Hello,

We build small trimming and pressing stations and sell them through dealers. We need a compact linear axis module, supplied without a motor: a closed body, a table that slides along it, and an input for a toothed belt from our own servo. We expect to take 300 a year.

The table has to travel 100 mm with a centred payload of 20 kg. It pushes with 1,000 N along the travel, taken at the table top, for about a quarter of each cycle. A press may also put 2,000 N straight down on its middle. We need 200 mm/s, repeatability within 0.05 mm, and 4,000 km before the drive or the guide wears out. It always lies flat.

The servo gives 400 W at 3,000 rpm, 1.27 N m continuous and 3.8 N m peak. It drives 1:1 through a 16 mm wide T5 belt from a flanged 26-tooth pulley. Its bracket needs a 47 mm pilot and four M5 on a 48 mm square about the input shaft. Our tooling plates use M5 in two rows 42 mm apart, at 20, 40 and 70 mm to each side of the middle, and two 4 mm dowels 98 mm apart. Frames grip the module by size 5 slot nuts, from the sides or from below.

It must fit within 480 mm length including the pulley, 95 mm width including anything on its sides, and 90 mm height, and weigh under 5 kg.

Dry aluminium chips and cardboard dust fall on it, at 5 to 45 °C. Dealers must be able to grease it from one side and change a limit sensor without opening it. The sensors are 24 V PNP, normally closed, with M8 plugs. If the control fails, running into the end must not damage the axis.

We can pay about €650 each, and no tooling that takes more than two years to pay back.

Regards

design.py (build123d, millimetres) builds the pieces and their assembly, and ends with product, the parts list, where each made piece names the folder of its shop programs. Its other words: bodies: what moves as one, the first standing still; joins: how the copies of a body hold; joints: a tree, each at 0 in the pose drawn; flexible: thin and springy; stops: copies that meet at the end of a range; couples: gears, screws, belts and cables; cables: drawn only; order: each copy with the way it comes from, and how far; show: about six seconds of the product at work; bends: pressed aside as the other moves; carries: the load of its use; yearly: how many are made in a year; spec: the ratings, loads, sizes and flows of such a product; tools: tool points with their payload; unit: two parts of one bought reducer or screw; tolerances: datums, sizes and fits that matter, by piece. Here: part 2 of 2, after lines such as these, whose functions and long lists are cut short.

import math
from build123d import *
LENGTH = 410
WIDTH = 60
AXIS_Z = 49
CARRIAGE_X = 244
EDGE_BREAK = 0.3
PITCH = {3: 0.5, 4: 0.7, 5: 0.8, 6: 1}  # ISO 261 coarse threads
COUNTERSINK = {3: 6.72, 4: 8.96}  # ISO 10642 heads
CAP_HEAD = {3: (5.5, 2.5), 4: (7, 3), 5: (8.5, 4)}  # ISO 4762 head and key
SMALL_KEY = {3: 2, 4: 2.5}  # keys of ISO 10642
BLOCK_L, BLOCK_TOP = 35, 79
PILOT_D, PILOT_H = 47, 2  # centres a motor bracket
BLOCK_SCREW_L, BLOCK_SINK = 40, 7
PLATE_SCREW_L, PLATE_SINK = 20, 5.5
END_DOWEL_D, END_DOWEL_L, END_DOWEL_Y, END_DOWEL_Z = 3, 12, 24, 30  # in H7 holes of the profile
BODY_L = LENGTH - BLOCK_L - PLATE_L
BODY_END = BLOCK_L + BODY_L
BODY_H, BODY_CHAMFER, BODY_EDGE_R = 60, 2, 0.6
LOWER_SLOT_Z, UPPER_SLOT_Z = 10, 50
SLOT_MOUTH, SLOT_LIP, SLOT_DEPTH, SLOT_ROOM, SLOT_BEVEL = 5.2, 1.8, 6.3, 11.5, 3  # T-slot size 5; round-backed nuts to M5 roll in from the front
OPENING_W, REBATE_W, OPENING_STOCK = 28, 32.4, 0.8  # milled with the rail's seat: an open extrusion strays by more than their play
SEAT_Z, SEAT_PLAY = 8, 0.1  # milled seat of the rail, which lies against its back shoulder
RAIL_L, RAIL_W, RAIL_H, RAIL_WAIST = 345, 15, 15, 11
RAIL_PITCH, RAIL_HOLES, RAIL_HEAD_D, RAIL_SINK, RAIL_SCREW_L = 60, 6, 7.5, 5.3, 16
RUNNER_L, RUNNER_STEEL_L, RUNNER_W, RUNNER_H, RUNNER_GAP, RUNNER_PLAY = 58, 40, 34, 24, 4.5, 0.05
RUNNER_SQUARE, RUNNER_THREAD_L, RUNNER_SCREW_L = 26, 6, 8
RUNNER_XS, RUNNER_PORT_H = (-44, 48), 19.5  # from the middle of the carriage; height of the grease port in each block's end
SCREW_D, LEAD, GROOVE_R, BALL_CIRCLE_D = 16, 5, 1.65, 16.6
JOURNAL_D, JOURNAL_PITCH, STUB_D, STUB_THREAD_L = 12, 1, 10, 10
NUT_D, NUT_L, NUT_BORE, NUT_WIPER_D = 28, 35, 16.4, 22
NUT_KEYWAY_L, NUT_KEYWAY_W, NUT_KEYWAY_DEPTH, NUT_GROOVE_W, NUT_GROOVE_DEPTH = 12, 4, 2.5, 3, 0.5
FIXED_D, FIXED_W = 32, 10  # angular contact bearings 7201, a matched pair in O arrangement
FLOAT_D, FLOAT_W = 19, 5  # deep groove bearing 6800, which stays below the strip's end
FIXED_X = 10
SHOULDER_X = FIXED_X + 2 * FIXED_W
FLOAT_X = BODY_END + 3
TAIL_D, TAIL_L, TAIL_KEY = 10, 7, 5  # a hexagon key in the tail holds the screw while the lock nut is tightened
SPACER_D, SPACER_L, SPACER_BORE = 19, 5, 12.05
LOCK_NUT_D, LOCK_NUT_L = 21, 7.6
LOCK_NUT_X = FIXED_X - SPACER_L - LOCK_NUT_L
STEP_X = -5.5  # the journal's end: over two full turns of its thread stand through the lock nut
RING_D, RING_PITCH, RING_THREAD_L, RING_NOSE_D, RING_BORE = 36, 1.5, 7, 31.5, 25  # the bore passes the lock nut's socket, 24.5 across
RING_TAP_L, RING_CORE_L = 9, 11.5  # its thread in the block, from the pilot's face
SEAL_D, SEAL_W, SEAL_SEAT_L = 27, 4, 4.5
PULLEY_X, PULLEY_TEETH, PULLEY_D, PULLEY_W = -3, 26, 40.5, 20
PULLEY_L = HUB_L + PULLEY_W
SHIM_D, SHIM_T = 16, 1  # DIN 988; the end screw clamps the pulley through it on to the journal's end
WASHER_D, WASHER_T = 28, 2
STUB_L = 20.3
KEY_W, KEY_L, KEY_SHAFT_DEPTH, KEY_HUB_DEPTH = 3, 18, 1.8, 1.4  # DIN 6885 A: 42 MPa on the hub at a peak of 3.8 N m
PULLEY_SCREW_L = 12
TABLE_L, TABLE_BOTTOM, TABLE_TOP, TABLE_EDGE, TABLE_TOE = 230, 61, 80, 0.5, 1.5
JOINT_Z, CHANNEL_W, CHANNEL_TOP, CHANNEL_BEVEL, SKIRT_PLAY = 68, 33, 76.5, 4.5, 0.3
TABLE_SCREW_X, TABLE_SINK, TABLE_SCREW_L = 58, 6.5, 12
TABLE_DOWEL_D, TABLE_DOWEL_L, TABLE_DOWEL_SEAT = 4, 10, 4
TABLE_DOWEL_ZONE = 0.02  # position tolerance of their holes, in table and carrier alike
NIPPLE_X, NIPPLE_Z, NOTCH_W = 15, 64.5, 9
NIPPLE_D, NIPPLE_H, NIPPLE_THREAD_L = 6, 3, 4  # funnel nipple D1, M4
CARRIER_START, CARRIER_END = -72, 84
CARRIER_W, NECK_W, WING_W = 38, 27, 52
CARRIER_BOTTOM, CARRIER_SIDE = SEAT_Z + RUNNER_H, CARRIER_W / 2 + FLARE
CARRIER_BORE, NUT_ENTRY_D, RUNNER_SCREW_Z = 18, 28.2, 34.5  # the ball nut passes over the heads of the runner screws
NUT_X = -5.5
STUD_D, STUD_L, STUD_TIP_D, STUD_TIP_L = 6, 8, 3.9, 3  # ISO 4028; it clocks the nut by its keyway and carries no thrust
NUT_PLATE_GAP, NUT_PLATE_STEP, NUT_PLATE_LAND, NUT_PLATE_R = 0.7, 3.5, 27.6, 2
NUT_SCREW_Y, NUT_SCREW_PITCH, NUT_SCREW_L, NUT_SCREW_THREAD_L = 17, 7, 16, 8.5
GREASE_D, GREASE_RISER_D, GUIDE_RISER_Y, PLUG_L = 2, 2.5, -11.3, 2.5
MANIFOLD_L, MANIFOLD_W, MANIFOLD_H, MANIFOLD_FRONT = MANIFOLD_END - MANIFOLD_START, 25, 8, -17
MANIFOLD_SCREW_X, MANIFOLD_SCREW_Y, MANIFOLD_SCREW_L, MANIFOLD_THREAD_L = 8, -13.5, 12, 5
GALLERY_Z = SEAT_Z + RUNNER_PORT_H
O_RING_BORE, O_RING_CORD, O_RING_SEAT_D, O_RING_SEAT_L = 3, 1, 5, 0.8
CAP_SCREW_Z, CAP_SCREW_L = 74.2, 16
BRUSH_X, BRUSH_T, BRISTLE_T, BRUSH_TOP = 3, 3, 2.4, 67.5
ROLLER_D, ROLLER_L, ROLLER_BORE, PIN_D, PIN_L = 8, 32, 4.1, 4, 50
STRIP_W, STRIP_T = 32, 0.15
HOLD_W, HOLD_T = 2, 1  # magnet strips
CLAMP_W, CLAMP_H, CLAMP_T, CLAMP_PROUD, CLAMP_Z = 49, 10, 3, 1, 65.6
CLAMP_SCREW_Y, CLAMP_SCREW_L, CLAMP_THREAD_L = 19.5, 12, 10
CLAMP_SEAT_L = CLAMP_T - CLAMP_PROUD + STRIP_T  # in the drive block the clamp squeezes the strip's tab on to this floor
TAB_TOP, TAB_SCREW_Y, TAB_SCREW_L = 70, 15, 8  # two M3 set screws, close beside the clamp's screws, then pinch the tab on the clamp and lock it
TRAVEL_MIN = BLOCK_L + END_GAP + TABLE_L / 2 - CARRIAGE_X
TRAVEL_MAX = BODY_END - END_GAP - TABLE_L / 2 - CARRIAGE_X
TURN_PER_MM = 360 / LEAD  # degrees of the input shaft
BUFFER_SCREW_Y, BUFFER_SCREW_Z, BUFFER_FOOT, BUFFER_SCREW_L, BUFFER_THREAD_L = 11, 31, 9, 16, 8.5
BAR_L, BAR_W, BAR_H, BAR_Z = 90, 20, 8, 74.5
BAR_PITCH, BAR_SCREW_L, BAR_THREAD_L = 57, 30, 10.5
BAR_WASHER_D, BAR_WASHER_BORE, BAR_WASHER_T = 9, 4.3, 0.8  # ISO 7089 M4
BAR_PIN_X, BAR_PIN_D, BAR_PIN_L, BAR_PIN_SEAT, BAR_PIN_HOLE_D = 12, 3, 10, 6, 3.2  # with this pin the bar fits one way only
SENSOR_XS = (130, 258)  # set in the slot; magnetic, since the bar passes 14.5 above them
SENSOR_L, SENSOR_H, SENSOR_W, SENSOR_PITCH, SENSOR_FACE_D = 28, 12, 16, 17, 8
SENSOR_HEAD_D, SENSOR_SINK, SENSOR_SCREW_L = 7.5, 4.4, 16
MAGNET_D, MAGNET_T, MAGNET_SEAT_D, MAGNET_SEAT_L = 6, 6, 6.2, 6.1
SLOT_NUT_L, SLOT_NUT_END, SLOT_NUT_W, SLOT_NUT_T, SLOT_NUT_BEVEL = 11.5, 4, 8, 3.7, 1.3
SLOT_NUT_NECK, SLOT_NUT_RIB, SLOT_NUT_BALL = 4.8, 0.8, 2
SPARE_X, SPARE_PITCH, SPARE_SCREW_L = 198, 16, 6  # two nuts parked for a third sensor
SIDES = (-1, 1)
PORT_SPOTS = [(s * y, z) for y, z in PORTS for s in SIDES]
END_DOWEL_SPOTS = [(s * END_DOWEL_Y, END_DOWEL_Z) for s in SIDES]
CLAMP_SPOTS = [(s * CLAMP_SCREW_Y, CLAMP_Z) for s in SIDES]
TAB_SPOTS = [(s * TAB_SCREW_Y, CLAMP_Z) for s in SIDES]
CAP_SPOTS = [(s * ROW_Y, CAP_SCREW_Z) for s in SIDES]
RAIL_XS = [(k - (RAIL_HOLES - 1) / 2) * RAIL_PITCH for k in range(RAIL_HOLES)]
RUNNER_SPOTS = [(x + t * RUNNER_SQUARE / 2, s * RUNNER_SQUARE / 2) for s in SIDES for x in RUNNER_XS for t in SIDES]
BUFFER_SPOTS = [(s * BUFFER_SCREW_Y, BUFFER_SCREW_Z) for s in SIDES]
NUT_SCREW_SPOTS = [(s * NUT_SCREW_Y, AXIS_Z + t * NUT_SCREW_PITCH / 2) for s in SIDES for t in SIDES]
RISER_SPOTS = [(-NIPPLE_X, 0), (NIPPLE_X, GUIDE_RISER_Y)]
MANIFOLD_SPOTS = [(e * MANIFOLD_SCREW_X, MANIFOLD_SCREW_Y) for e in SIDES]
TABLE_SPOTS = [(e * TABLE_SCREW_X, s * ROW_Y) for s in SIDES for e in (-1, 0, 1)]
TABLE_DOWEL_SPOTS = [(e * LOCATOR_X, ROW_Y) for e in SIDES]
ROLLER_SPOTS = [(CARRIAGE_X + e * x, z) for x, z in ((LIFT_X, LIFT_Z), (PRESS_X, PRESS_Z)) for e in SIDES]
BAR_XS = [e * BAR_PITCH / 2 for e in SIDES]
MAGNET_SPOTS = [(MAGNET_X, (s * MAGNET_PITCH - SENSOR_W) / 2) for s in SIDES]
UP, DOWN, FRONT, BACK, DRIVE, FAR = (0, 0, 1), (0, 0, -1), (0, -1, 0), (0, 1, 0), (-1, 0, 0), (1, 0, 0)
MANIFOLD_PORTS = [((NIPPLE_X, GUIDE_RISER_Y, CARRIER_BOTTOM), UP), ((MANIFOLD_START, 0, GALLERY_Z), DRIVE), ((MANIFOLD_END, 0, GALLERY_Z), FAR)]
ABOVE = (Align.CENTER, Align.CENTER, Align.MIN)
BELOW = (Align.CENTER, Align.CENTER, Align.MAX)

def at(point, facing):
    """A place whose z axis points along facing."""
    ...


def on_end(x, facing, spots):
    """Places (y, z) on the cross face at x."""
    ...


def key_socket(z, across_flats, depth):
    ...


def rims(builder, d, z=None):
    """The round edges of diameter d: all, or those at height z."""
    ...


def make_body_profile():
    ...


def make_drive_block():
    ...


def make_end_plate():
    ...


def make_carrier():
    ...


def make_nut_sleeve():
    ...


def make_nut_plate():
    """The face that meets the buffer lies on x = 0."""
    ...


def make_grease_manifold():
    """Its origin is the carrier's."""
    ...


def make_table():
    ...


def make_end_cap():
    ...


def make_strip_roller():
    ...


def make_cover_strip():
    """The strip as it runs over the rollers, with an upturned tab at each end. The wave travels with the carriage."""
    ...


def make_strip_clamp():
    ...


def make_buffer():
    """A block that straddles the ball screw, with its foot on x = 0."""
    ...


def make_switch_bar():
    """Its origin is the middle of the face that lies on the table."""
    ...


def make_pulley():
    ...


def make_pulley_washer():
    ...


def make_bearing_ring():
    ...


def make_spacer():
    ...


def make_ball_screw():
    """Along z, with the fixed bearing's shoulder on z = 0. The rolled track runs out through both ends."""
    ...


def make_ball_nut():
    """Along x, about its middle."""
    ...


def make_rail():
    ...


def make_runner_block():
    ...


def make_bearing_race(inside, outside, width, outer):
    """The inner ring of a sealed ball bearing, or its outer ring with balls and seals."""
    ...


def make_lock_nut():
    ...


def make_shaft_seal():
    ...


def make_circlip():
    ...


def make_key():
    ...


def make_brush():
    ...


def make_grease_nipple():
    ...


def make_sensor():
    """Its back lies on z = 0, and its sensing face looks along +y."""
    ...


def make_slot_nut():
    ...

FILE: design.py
def make_magnet_strip():
    with BuildPart() as strip:
        Box(BODY_L, HOLD_W, HOLD_T, align=BELOW)
    return strip.part


def make_o_ring():
    with BuildPart() as ring:
        Torus((O_RING_BORE + O_RING_CORD) / 2, O_RING_CORD / 2)
    return ring.part


def make_pin(d, length):
    with BuildPart() as pin:
        Cylinder(d / 2, length, align=ABOVE)
        chamfer(rims(pin, d), EDGE_BREAK)
    return pin.part


def make_washer(d, bore_d, thickness):
    with BuildPart() as washer:
        Cylinder(d / 2, thickness, align=ABOVE)
        Hole(bore_d / 2)
    return washer.part


def make_cap_screw(d, length):
    head, key = CAP_HEAD[d]
    with BuildPart() as screw:
        Cylinder(head / 2, d, align=ABOVE)
        Cylinder(d / 2, length, align=BELOW)
        chamfer(rims(screw, head, d) + rims(screw, d, -length), d / 10)
        key_socket(d, key, 0.55 * d)
    return screw.part


def make_countersunk_screw(d, length):
    with BuildPart() as screw:
        Cylinder(d / 2, length, align=BELOW)
        chamfer(rims(screw, d, -length), d / 10)
        Cone(d / 2, COUNTERSINK[d] / 2, (COUNTERSINK[d] - d) / 2, align=BELOW)
        key_socket(0, SMALL_KEY[d], 0.45 * d)
    return screw.part


def make_set_screw(d, length, tip_d=0, tip_l=0):
    with BuildPart() as screw:
        Cylinder(d / 2, length - tip_l, align=BELOW)
        chamfer(rims(screw, d, tip_l - length), d / 10)
        if tip_l:
            Cylinder(tip_d / 2, length, align=BELOW)
        key_socket(0, d / 2, 0.45 * d)
    return screw.part


if __name__ == "__main__":
    middle = Location(((BLOCK_L + BODY_END) / 2, 0, 0))
    carriage = Location((CARRIAGE_X, 0, 0))
    caps = [carriage * Rot(0, 0, turn) * Location((-TABLE_L / 2, 0, 0)) for turn in (0, 180)]
    inner_faces = [(BLOCK_L, FAR), (BODY_END, DRIVE)]
    clamps = [Plane((x, 0, CLAMP_Z), x_dir=UP, z_dir=way).offset(CLAMP_PROUD - CLAMP_T).location for x, way in inner_faces]
    plugs = [at((*RISER_SPOTS[0], CARRIER_BOTTOM), DOWN), at((NIPPLE_X, MANIFOLD_FRONT, GALLERY_Z), FRONT)]
    slot_nuts = [(x + e * SENSOR_PITCH / 2, 90 - 90 * e) for x in SENSOR_XS for e in SIDES] + [(SPARE_X + e * SPARE_PITCH / 2, 90 + 90 * e) for e in SIDES]

    def on_axis(x, facing=FAR):
        return Plane((x, 0, AXIS_Z), x_dir=UP, z_dir=facing).location

    def in_slot(x, depth):
        return Location((x, depth - WIDTH / 2, UPPER_SLOT_Z), (90, 0, 0))

    runner_block, end_cap, brush, buffer = make_runner_block(), make_end_cap(), make_brush(), make_buffer()
    strip_roller, strip_clamp, sensor, slot_nut = make_strip_roller(), make_strip_clamp(), make_sensor(), make_slot_nut()
    fixed_inner, fixed_outer = make_bearing_race(JOURNAL_D, FIXED_D, FIXED_W, False), make_bearing_race(JOURNAL_D, FIXED_D, FIXED_W, True)
    roller_pin, end_dowel, table_dowel = make_pin(PIN_D, PIN_L), make_pin(END_DOWEL_D, END_DOWEL_L), make_pin(TABLE_DOWEL_D, TABLE_DOWEL_L)
    magnet, nipple, bar_washer = make_pin(MAGNET_D, MAGNET_T), make_grease_nipple(), make_washer(BAR_WASHER_D, BAR_WASHER_BORE, BAR_WASHER_T)
    magnet_strip, o_ring = make_magnet_strip(), make_o_ring()
    block_screw, plate_screw = make_cap_screw(5, BLOCK_SCREW_L), make_cap_screw(5, PLATE_SCREW_L)
    rail_screw, runner_screw, table_screw, bar_screw = (make_cap_screw(4, length) for length in (RAIL_SCREW_L, RUNNER_SCREW_L, TABLE_SCREW_L, BAR_SCREW_L))
    sensor_screw, buffer_screw = make_cap_screw(4, SENSOR_SCREW_L), make_cap_screw(4, BUFFER_SCREW_L)
    nut_screw, manifold_screw = make_cap_screw(3, NUT_SCREW_L), make_cap_screw(3, MANIFOLD_SCREW_L)
    cap_screw, clamp_screw = make_countersunk_screw(3, CAP_SCREW_L), make_countersunk_screw(3, CLAMP_SCREW_L)
    plug, spare_screw, tab_screw = make_set_screw(3, PLUG_L), make_set_screw(4, SPARE_SCREW_L), make_set_screw(3, TAB_SCREW_L)

    assembly = Compound(children=[
        middle * make_body_profile(),  # Body profile-1
        Location((0, 0, 0)) * make_drive_block(),  # Drive block-1
        Location((BODY_END, 0, 0)) * make_end_plate(),  # End plate-1
        *[place * end_dowel for x, _ in inner_faces for place in on_end(x - END_DOWEL_L / 2, FAR, END_DOWEL_SPOTS)],  # End dowel
        *[place * block_screw for place in on_end(BLOCK_SINK, DRIVE, PORT_SPOTS)],  # Block screw
        *[place * plate_screw for place in on_end(LENGTH - PLATE_SINK, FAR, PORT_SPOTS)],  # Plate screw
        middle * Location((0, 0, SEAT_Z)) * make_rail(),  # Rail-1
        *[middle * Location((x, 0, SEAT_Z + RAIL_H - RAIL_SINK)) * rail_screw for x in RAIL_XS],  # Rail screw
        on_axis(SHOULDER_X) * make_ball_screw(),  # Ball screw-1
        *[on_axis(x) * fixed_inner for x in (FIXED_X + FIXED_W, FIXED_X)],  # Fixed bearing inner
        *[on_axis(x) * fixed_outer for x in (FIXED_X + FIXED_W, FIXED_X)],  # Fixed bearing outer
        on_axis(-PILOT_H) * make_bearing_ring(),  # Bearing ring-1
        on_axis(FIXED_X - SEAL_SEAT_L) * make_shaft_seal(),  # Shaft seal-1
        on_axis(FIXED_X - SPACER_L) * make_spacer(),  # Spacer-1
        on_axis(LOCK_NUT_X) * make_lock_nut(),  # Lock nut-1
        on_axis(FLOAT_X) * make_bearing_race(TAIL_D, FLOAT_D, FLOAT_W, False),  # Floating bearing inner-1
        on_axis(FLOAT_X) * make_bearing_race(TAIL_D, FLOAT_D, FLOAT_W, True),  # Floating bearing outer-1
        on_axis(FLOAT_X + FLOAT_W) * make_circlip(),  # Circlip-1
        on_axis(STEP_X, DRIVE) * make_washer(SHIM_D, STUB_D, SHIM_T),  # Pulley shim-1
        Location((STEP_X - STUB_L / 2, 0, AXIS_Z + STUB_D / 2 - KEY_SHAFT_DEPTH)) * make_key(),  # Key-1
        on_axis(PULLEY_X, DRIVE) * make_pulley(),  # Pulley-1
        on_axis(PULLEY_X - PULLEY_L, DRIVE) * make_pulley_washer(),  # Pulley washer-1
        on_axis(PULLEY_X - PULLEY_L - WASHER_T, DRIVE) * make_countersunk_screw(4, PULLEY_SCREW_L),  # Pulley screw-1
        *[carriage * Location((x, 0, SEAT_Z), turn) * runner_block for x, turn in zip(RUNNER_XS, (0, 180))],  # Runner block
        carriage * make_carrier(),  # Carrier-1
        *[carriage * Location((x, y, RUNNER_SCREW_Z)) * runner_screw for x, y in RUNNER_SPOTS],  # Runner screw
        carriage * Location((NUT_X, 0, AXIS_Z)) * make_ball_nut(),  # Ball nut-1
        on_axis(CARRIAGE_X + NUT_X - NUT_L / 2, DRIVE) * make_nut_sleeve(),  # Nut sleeve-1
        carriage * Location((-CARRIER_END, 0, 0)) * make_nut_plate(),  # Nut plate-1
        *[carriage * place * nut_screw for place in on_end(NUT_PLATE_STEP - CARRIER_END, DRIVE, NUT_SCREW_SPOTS)],  # Nut plate screw
        carriage * at((NUT_X, NUT_KEYWAY_DEPTH - STUD_L - NUT_D / 2, AXIS_Z), FRONT) * make_set_screw(STUD_D, STUD_L, STUD_TIP_D, STUD_TIP_L),  # Nut stud-1
        carriage * make_grease_manifold(),  # Grease manifold-1
        *[carriage * at(*port) * Location((0, 0, -O_RING_SEAT_L / 2)) * o_ring for port in MANIFOLD_PORTS],  # O-ring
        *[carriage * at((x, y, CARRIER_BOTTOM - MANIFOLD_H), DOWN) * manifold_screw for x, y in MANIFOLD_SPOTS],  # Manifold screw
        *[carriage * place * plug for place in plugs],  # Grease plug
        *[carriage * Location((e * NIPPLE_X, -WING_W / 2, NIPPLE_Z), (90, 0, 0)) * nipple for e in SIDES],  # Grease nipple
        carriage * make_table(),  # Table-1
        *[carriage * Location((x, y, JOINT_Z - TABLE_DOWEL_SEAT)) * table_dowel for x, y in TABLE_DOWEL_SPOTS],  # Table dowel
        *[carriage * Location((x, y, TABLE_TOP - TABLE_SINK)) * table_screw for x, y in TABLE_SPOTS],  # Table screw
        *[cap * end_cap for cap in caps],  # End cap
        *[cap * Location((BRUSH_X, 0, BRUSH_TOP)) * brush for cap in caps],  # Brush
        *[cap * place * cap_screw for cap in caps for place in on_end(0, DRIVE, CAP_SPOTS)],  # Cap screw
        *[at((x, -ROLLER_L / 2, z), BACK) * strip_roller for x, z in ROLLER_SPOTS],  # Strip roller
        *[at((x, -PIN_L / 2, z), BACK) * roller_pin for x, z in ROLLER_SPOTS],  # Roller pin
        *[middle * Location((0, s * (REBATE_W - HOLD_W) / 2, BODY_H - STRIP_T)) * magnet_strip for s in SIDES],  # Magnet strip
        carriage * make_cover_strip(),  # Cover strip-1
        *[clamp * strip_clamp for clamp in clamps],  # Strip clamp
        *[place * Location((0, 0, CLAMP_PROUD)) * clamp_screw for x, way in inner_faces for place in on_end(x, way, CLAMP_SPOTS)],  # Clamp screw
        *[place * tab_screw for place in on_end(BODY_END + CLAMP_SEAT_L + TAB_SCREW_L, FAR, TAB_SPOTS)],  # Tab screw
        *[middle * Rot(0, 0, turn) * Location((-BODY_L / 2, 0, 0)) * buffer for turn in (0, 180)],  # Buffer
        *[place * Location((0, 0, BUFFER_FOOT)) * buffer_screw for x, way in inner_faces for place in on_end(x, way, BUFFER_SPOTS)],  # Buffer screw
        carriage * at((BAR_PIN_X, BAR_PIN_SEAT - WIDTH / 2, BAR_Z), FRONT) * make_pin(BAR_PIN_D, BAR_PIN_L),  # Bar pin-1
        carriage * Location((0, -WIDTH / 2, BAR_Z)) * make_switch_bar(),  # Switch bar-1
        *[carriage * at((x, y - WIDTH / 2, BAR_Z - BAR_H / 2 + MAGNET_SEAT_L), DOWN) * magnet for x, y in MAGNET_SPOTS],  # Magnet
        *[carriage * at((x, -WIDTH / 2 - BAR_W, BAR_Z), FRONT) * bar_washer for x in BAR_XS],  # Bar washer
        *[carriage * at((x, -WIDTH / 2 - BAR_W - BAR_WASHER_T, BAR_Z), FRONT) * bar_screw for x in BAR_XS],  # Bar screw
        *[in_slot(x, 0) * sensor for x in SENSOR_XS],  # Limit sensor
        *[in_slot(x, SLOT_LIP) * Rot(0, 0, turn) * slot_nut for x, turn in slot_nuts],  # Slot nut
        *[in_slot(x, SENSOR_SINK - SENSOR_W) * sensor_screw for x, _ in slot_nuts[:4]],  # Sensor screw
        *[in_slot(x, SLOT_DEPTH - SPARE_SCREW_L) * spare_screw for x, _ in slot_nuts[4:]],  # Slot set screw
    ])


def copies(name, count):
    return [f"{name}-{k + 1}" for k in range(count)]


def put(names, way, travel):
    return {"put": [names] if isinstance(names, str) else names, "from": way, "travel": travel}


# At 1,000 N and a load factor of 1.2 the ball screw lasts 5,400 km.
BALL_SCREW = "ball screw and cylindrical nut 16 x 5, nut 28 x 35 with keyway and grease groove, class 7, ends machined, 12.3 kN dynamic, 16.1 kN static"
GUIDE = "profile rail 15, 345 long, with two low carriages, 11.4 kN each"
FIXED_BEARING = "angular contact ball bearing 7201 B 2RS, 12 x 32 x 10"

product = {
    "name": "Ball screw linear module 60",
    "yearly": 300,
    "pieces": {
        "Body profile": {"folder": "body_profile", "material": "aluminium 6063-T6", "finish": "anodised aluminium"},
        "Drive block": {"folder": "drive_block", "material": "aluminium 6061-T6", "finish": "black anodised",
                        "threads": [{"male": False, "d": RING_D, "pitch": RING_PITCH, "from": [-PILOT_H, 0, AXIS_Z], "to": [RING_TAP_L - PILOT_H, 0, AXIS_Z]}]},
        "End plate": {"folder": "end_plate", "material": "aluminium 6061-T6", "finish": "black anodised"},
        "Carrier": {"folder": "carrier", "material": "aluminium 6063-T6", "finish": "anodised aluminium"},
        "Nut sleeve": {"folder": "nut_sleeve", "material": "aluminium 6061-T6", "finish": "aluminium"},
        "Nut plate": {"folder": "nut_plate", "material": "aluminium 6061-T6", "finish": "aluminium"},
        "Grease manifold": {"folder": "grease_manifold", "material": "aluminium 6061-T6", "finish": "aluminium"},
        "Table": {"folder": "table", "material": "aluminium 6063-T6", "finish": "anodised aluminium"},
        "End cap": {"folder": "end_cap", "material": "ABS", "finish": "black plastic"},
        "Strip roller": {"folder": "strip_roller", "material": "acetal (POM)", "finish": "white plastic"},
        "Cover strip": {"folder": "cover_strip", "material": "stainless spring steel 301", "finish": "grey steel", "flexible": True},
        "Strip clamp": {"folder": "strip_clamp", "material": "stainless steel 304", "finish": "stainless steel"},
        "Buffer": {"folder": "buffer", "material": "TPU", "finish": "black plastic"},  # 55 Shore D
        "Switch bar": {"folder": "switch_bar", "material": "aluminium 6061-T6", "finish": "anodised aluminium"},
        "Pulley": {"folder": "pulley", "material": "aluminium 6061-T6", "finish": "aluminium"},
        "Pulley washer": {"folder": "pulley_washer", "material": "stainless steel 303", "finish": "stainless steel"},
        "Bearing ring": {"folder": "bearing_ring", "material": "free-cutting steel 11SMnPb30", "finish": "blackened steel",
                         "threads": [{"male": True, "d": RING_D, "pitch": RING_PITCH, "from": [0, 0, 0], "to": [0, 0, RING_THREAD_L]}]},
        "Spacer": {"folder": "spacer", "material": "steel C45", "finish": "ground steel"},
        "Ball screw": {"bought": BALL_SCREW, "material": "bearing steel", "finish": "bright steel", "grams": 533, "threads": [
            {"male": True, "d": JOURNAL_D, "pitch": JOURNAL_PITCH, "from": [0, 0, STEP_X - SHOULDER_X], "to": [0, 0, LOCK_NUT_X + LOCK_NUT_L + 2 - SHOULDER_X]},
            {"male": False, "d": 4, "pitch": PITCH[4], "from": [0, 0, STEP_X - STUB_L - SHOULDER_X], "to": [0, 0, STEP_X - STUB_L + STUB_THREAD_L - SHOULDER_X]}]},
        "Ball nut": {"bought": BALL_SCREW, "material": "bearing steel", "finish": "grey steel", "grams": 105},
        "Rail": {"bought": GUIDE, "material": "bearing steel", "finish": "ground steel", "grams": 500},
        "Runner block": {"bought": GUIDE, "material": "bearing steel", "finish": "ground steel", "grams": 140, "threads": [
            {"male": False, "d": 4, "pitch": PITCH[4], "from": [e * RUNNER_SQUARE / 2, s * RUNNER_SQUARE / 2, RUNNER_H],
             "to": [e * RUNNER_SQUARE / 2, s * RUNNER_SQUARE / 2, RUNNER_H - RUNNER_THREAD_L]} for e in SIDES for s in SIDES]},
        "Fixed bearing inner": {"bought": FIXED_BEARING, "material": "bearing steel", "finish": "bright steel", "grams": 11},
        "Fixed bearing outer": {"bought": FIXED_BEARING, "material": "bearing steel", "finish": "bright steel", "grams": 26},
        "Floating bearing inner": {"bought": "BEARING 6800"},
        "Floating bearing outer": {"bought": "BEARING 6800"},
        "Lock nut": {"bought": "self-locking slotted nut GUK M12x1", "material": "steel", "finish": "zinc steel", "grams": 11,
                     "threads": [{"male": False, "d": JOURNAL_D, "pitch": JOURNAL_PITCH, "from": [0, 0, 0], "to": [0, 0, LOCK_NUT_L]}]},
        "Shaft seal": {"bought": "rotary shaft seal G 19 x 27 x 4, NBR", "material": "rubber NBR", "finish": "black rubber", "grams": 2},
        "Circlip": {"bought": "shaft circlip DIN 471 10 x 1, groove 9.6 x 1.1", "material": "spring steel", "finish": "blackened steel", "grams": 0.4, "flexible": True},
        "Key": {"bought": "parallel key DIN6885 A 3 x 3 x 18, steel C45", "material": "steel C45", "finish": "bright steel", "grams": 1.2},
        "Pulley shim": {"bought": "shim ring 10 x 16 x 1, steel, DIN 988", "material": "steel", "finish": "bright steel", "grams": 1},
        "Magnet strip": {"bought": "flexible magnet strip 2 x 1, self-adhesive, cut to 362", "material": "ferrite", "finish": "black plastic", "grams": 2.7},
        "O-ring": {"bought": f"ORING {O_RING_BORE}x{O_RING_CORD}", "material": "rubber NBR"},
        "Brush": {"bought": "strip brush 3 x 8, polyamide bristles, cut to 55", "material": "PA6", "finish": "black plastic", "grams": 1},
        "Grease nipple": {"bought": "funnel grease nipple D1 M4", "material": "zinc steel", "finish": "zinc steel", "grams": 1,
                          "threads": [{"male": True, "d": 4, "pitch": PITCH[4], "from": [0, 0, 0], "to": [0, 0, -NIPPLE_THREAD_L]}]},
        "Limit sensor": {"bought": "magnetic proximity sensor 28 x 16 x 12, 2.4 mT, 10-30 V DC, PNP normally closed, 100 mA, with M8 connector, 3 pins",
                         "material": "PA12", "finish": "black plastic", "grams": 10},
        "Slot nut": {"bought": "T-slot nut for profile, slot 5, M4, drop-in with ball, steel", "material": "mild steel", "finish": "zinc steel", "grams": 2.4,
                     "threads": [{"male": False, "d": 4, "pitch": PITCH[4], "from": [0, 0, SLOT_NUT_RIB], "to": [0, 0, -SLOT_NUT_T]}]},
        "Nut stud": {"bought": "dog point set screw DIN 915 M6 x 8", "material": "steel", "finish": "blackened steel", "grams": 1.1,
                     "threads": [{"male": True, "d": STUD_D, "pitch": PITCH[STUD_D], "from": [0, 0, 0], "to": [0, 0, STUD_TIP_L - STUD_L]}]},
        "Magnet": {"bought": f"MAGNET {MAGNET_D}x{MAGNET_T}"},
        "End dowel": {"bought": f"ISO2338 {END_DOWEL_D}x{END_DOWEL_L}"},
        "Table dowel": {"bought": f"ISO2338 {TABLE_DOWEL_D}x{TABLE_DOWEL_L}"},
        "Bar pin": {"bought": f"ISO2338 {BAR_PIN_D}x{BAR_PIN_L}"},
        "Roller pin": {"bought": f"ISO2338 {PIN_D}x{PIN_L}"},
        "Block screw": {"bought": f"ISO4762 M5x{BLOCK_SCREW_L}", "finish": "blackened steel"},  # class 12.9
        "Plate screw": {"bought": f"ISO4762 M5x{PLATE_SCREW_L}", "finish": "blackened steel"},  # class 12.9
        "Bar screw": {"bought": f"ISO4762 M4x{BAR_SCREW_L}", "finish": "zinc steel"},
        "Bar washer": {"bought": "ISO7089 M4", "finish": "zinc steel"},
        "Rail screw": {"bought": f"ISO4762 M4x{RAIL_SCREW_L}"},
        "Runner screw": {"bought": f"ISO4762 M4x{RUNNER_SCREW_L}"},
        "Table screw": {"bought": f"ISO4762 M4x{TABLE_SCREW_L}", "finish": "zinc steel"},
        "Nut plate screw": {"bought": f"ISO4762 M3x{NUT_SCREW_L}"},
        "Manifold screw": {"bought": f"ISO4762 M3x{MANIFOLD_SCREW_L}"},
        "Buffer screw": {"bought": f"ISO4762 M4x{BUFFER_SCREW_L}"},
        "Sensor screw": {"bought": f"ISO4762 M4x{SENSOR_SCREW_L}", "finish": "zinc steel"},
        "Cap screw": {"bought": f"ISO10642 M3x{CAP_SCREW_L}", "finish": "zinc steel"},
        "Pulley screw": {"bought": f"ISO10642 M4x{PULLEY_SCREW_L}", "finish": "zinc steel"},
        "Clamp screw": {"bought": f"ISO10642 M3x{CLAMP_SCREW_L}", "finish": "zinc steel"},
        "Tab screw": {"bought": f"ISO4026 M3x{TAB_SCREW_L}"},
        "Grease plug": {"bought": f"ISO4026 M3x{PLUG_L}"},
        "Slot set screw": {"bought": f"ISO4026 M4x{SPARE_SCREW_L}"},
    },
    "tolerances": {
        piece: {"features": [{"at": [x, y, JOINT_Z + way * TABLE_DOWEL_SEAT / 2], "size": "H7", "position": TABLE_DOWEL_ZONE} for x, y in TABLE_DOWEL_SPOTS]}
        for piece, way in (("Carrier", -1), ("Table", 1))
    },
    "bodies": {
        "frame": ["Body profile-1"],
        "spindle": ["Ball screw-1", *copies("Fixed bearing inner", 2), "Floating bearing inner-1", "Spacer-1", "Lock nut-1", "Circlip-1",
                    "Pulley shim-1", "Key-1", "Pulley-1", "Pulley washer-1", "Pulley screw-1"],
        "carriage": ["Carrier-1", "Table-1", "Ball nut-1", "Nut sleeve-1", "Nut plate-1", "Nut stud-1", "Switch bar-1", "Bar pin-1", *copies("Runner block", 2),
                     *copies("Nut plate screw", 4), "Grease manifold-1", *copies("O-ring", 3), *copies("Manifold screw", 2),
                     *copies("Runner screw", 8), *copies("Grease plug", 2), *copies("Grease nipple", 2), *copies("Table dowel", 2),
                     *copies("Table screw", 6), *copies("End cap", 2), *copies("Brush", 2), *copies("Cap screw", 4), *copies("Roller pin", 4),
                     *copies("Magnet", 2), *copies("Bar washer", 2), *copies("Bar screw", 2)],
        **{f"roller {k}": [f"Strip roller-{k}"] for k in (1, 2, 3, 4)},
    },
    # Dowels and roller pins are push fits: the dowels are shut in by their blind holes, the pins by the table's skirts.
    "joins": [
        *[[strip, "Body profile-1", "glue"] for strip in copies("Magnet strip", 2)],
        *[["Cover strip-1", strip, "magnet"] for strip in copies("Magnet strip", 2)],
        *[[f"Brush-{k}", f"End cap-{k}", "glue"] for k in (1, 2)],
        *[[magnet, "Switch bar-1", "glue"] for magnet in copies("Magnet", 2)],
        ["Bar pin-1", "Table-1", "press"],  # m6 in H7
        ["Grease plug-1", "Carrier-1", "glue"],  # thread sealant
        ["Grease plug-2", "Grease manifold-1", "glue"],  # thread sealant
        *[[copy, "Carrier-1", "glue"] for copy in ("Nut stud-1", *copies("Nut plate screw", 4))],  # medium threadlocker
        *[[f"Buffer screw-{k}", "Drive block-1" if k < 3 else "End plate-1", "glue"] for k in (1, 2, 3, 4)],  # medium threadlocker
        ["Bearing ring-1", "Drive block-1", "glue"],  # medium threadlocker
        ["Pulley screw-1", "Ball screw-1", "glue"],  # medium threadlocker
        ["Shaft seal-1", "Bearing ring-1", "press"],
    ],
    "joints": [
        {"name": "travel", "type": "slide", "on": "frame", "moves": "carriage", "at": [CARRIAGE_X, 0, CARRIER_BOTTOM], "axis": FAR, "range": [TRAVEL_MIN, TRAVEL_MAX]},
        {"name": "input", "type": "hinge", "on": "frame", "moves": "spindle", "at": [FIXED_X + FIXED_W, 0, AXIS_Z], "axis": DRIVE,
         "range": [TRAVEL_MIN * TURN_PER_MM, TRAVEL_MAX * TURN_PER_MM]},
        *[{"name": f"roller {k}", "type": "hinge", "on": "carriage", "moves": f"roller {k}", "at": [x, 0, z], "axis": BACK} for k, (x, z) in enumerate(ROLLER_SPOTS, 1)],
    ],
    "couples": [{"follows": "travel", "drive": "input", "ratio": LEAD / 360, "between": ["Ball nut-1", "Ball screw-1"], "unit": True}],
    "stops": [
        {"joint": "travel", "at": TRAVEL_MIN, "between": ["Nut plate-1", "Buffer-1"]},
        {"joint": "travel", "at": TRAVEL_MAX, "between": ["Carrier-1", "Buffer-2"]},
    ],
    "bends": [
        *[["Cover strip-1", copy] for copy in copies("Strip roller", 4) + copies("Brush", 2)],
        *[["Cover strip-1", copy] for copy in (*copies("Roller pin", 4), *copies("End cap", 2), "Carrier-1", "Ball nut-1", "Nut sleeve-1", "Nut plate-1")],
    ],
    "tools": [{"on": "Table-1", "at": [CARRIAGE_X, 0, TABLE_TOP], "payload_kg": 20}],
    # Supply: 24 V DC from the host's controller, fused there at 0.5 A. The host's two M8 cordsets, 3 x 0.25 mm2, screw straight on to
    # the sensors' plugs: pin 1 is +, pin 3 is 0 V and pin 4 the output. The module itself carries no lead.
    # Limit sensor-1 (drive end) goes to the drive's negative limit input, Limit sensor-2 (far end) to its positive one.
    # Both are normally closed, so a broken lead stops the travel. Home is the motor's first index pulse off the far sensor.
    # Motor, brake, encoder and stop button belong to the host, as do the guards over the pulley and over the gaps that the table closes.
    "cables": [],
    "order": [
        {"put": ["Body profile-1"]},
        put("Rail-1", UP, 60),
        put(copies("Rail screw", 6), UP, 65),  # with the rail pressed against the back shoulder
        put(copies("Magnet strip", 2), UP, 10),
        put(copies("Slot nut", 6), DRIVE, 245),
        put(["End dowel-1", "End dowel-2"], DRIVE, 15),
        put(["End dowel-3", "End dowel-4"], FAR, 15),
        {"group": "manifold", "steps": [
            {"put": ["Grease manifold-1"]},
            put("Grease plug-2", FRONT, 10),
            *[put(f"O-ring-{k}", way, 5) for k, (_, way) in enumerate(MANIFOLD_PORTS, 1)]]},
        {"group": "slide", "steps": [
            {"put": ["Carrier-1"]},
            put("Grease plug-1", DOWN, 10),  # set flush with the face
            put("@manifold", DOWN, 10),
            put(copies("Manifold screw", 2), DOWN, 20),
            put("Runner block-1", DRIVE, 70),
            put("Runner block-2", FAR, 70),
            put(copies("Runner screw", 8), UP, 45),  # with the blocks pressed against the reference edge and the manifold
            put(["Ball nut-1", "Ball screw-1"], DRIVE, 245),
            put("Nut stud-1", FRONT, 20),
            put("Nut sleeve-1", DRIVE, 255),
            put("Nut plate-1", DRIVE, 205),
            put(copies("Nut plate screw", 4), DRIVE, 25),  # tightened crosswise
            put(copies("Grease nipple", 2), FRONT, 10),
            put(copies("Table dowel", 2), UP, 10),
            put(copies("Strip roller", 2), UP, 15),
            put(copies("Roller pin", 2), FRONT, 50)]},
        put("@slide", FAR, 430),
        {"group": "ring", "steps": [{"put": ["Bearing ring-1"]}, put("Shaft seal-1", FAR, 10)]},
        {"group": "fixed end", "steps": [
            {"put": ["Drive block-1"]},
            *[put([f"Fixed bearing outer-{k}", f"Fixed bearing inner-{k}"], DRIVE, 40) for k in (1, 2)],
            put("@ring", DRIVE, 20),
            put("Buffer-1", FAR, 10),
            put(["Buffer screw-1", "Buffer screw-2"], FAR, 55)]},
        put("@fixed end", DRIVE, 110),
        put("Spacer-1", DRIVE, 45),
        put("Lock nut-1", DRIVE, 40),
        put(copies("Block screw", 4), DRIVE, 80),  # tightened to 8 N m with the carriage at the drive end, where the screw centres the block
        put("Pulley shim-1", DRIVE, 25),
        put("Key-1", UP, 35),
        put("Pulley-1", DRIVE, 30),
        put("Pulley washer-1", DRIVE, 10),
        put("Pulley screw-1", DRIVE, 20),
        put(["Floating bearing inner-1", "Floating bearing outer-1"], FAR, 20),
        put("Circlip-1", FAR, 10),
        {"put": ["Cover strip-1"], "path": [[CLAMP_SEAT_L + 0.1, 0, 0], [0, 0, 30]]},
        put("Strip clamp-1", FAR, 10),
        put(["Clamp screw-1", "Clamp screw-2"], FAR, 15),
        {"group": "far end", "steps": [
            {"put": ["End plate-1"]},
            put("Buffer-2", DRIVE, 10),
            put(["Buffer screw-3", "Buffer screw-4"], DRIVE, 55)]},
        put("@far end", FAR, 60),
        put(copies("Plate screw", 4), FAR, 30),  # tightened to 8 N m with the carriage at the far end
        put("Strip clamp-2", DRIVE, 10),
        put(["Clamp screw-3", "Clamp screw-4"], DRIVE, 15),  # left slack until the table is on
        *[{"group": f"cap {k}", "steps": [
            {"put": [f"End cap-{k}"]},
            put([f"Brush-{k}", f"Strip roller-{k + 2}"], DOWN, 12),
            put(f"Roller pin-{k + 2}", side, 50)]} for k, side in ((1, FRONT), (2, BACK))],

        {"group": "table", "steps": [
            {"put": ["Table-1"]},
            put("Bar pin-1", FRONT, 10),
            put("@cap 1", DRIVE, 30),
            put(["Cap screw-1", "Cap screw-2"], DRIVE, 20),
            put("@cap 2", FAR, 30),
            put(["Cap screw-3", "Cap screw-4"], FAR, 20)]},
        put("@table", UP, 25),
        put(copies("Table screw", 6), UP, 25),
        put(copies("Tab screw", 2), FAR, 15),  # to 0.3 N m, once the strip is drawn taut, with the table at the drive end
        {"group": "bar", "steps": [{"put": ["Switch bar-1"]}, put(copies("Magnet", 2), DOWN, 5)]},
        put("@bar", FRONT, 20),
        put(copies("Bar washer", 2), FRONT, 5),
        put(copies("Bar screw", 2), FRONT, 35),
        put(copies("Limit sensor", 2), FRONT, 30),
        put(copies("Sensor screw", 4) + copies("Slot set screw", 2), FRONT, 35),
    ],
    "show": [
        {"move": {"input": 23 * TURN_PER_MM}, "seconds": 1},  # home on the far sensor
        {"move": {"input": -33 * TURN_PER_MM}, "seconds": 2.5, "steady": True},  # feed
        {"move": {"input": 20 * TURN_PER_MM}, "seconds": 1.5},  # rapid return
        {"move": {"input": 0}, "seconds": 1},
    ],
    "carries": [{"on": ["Table-1"], "newtons": 200}],
    "spec": {
        "size": [440, None, TABLE_TOP],
        "grams": 3750,
        "volts": 24,
        "work": [{"drive": "input", "by": "motor", "out": "travel", "travel": 100, "newtons": 1000, "rated": 1270}],  # a 400 W servo of the host, belted 1:1
        "loads": [{"on": "Table-1", "newtons": 1000, "way": FAR}, {"on": "Table-1", "newtons": 2000, "way": DOWN}, {"joint": "input", "newton_metres": 1.3}],
    },
}
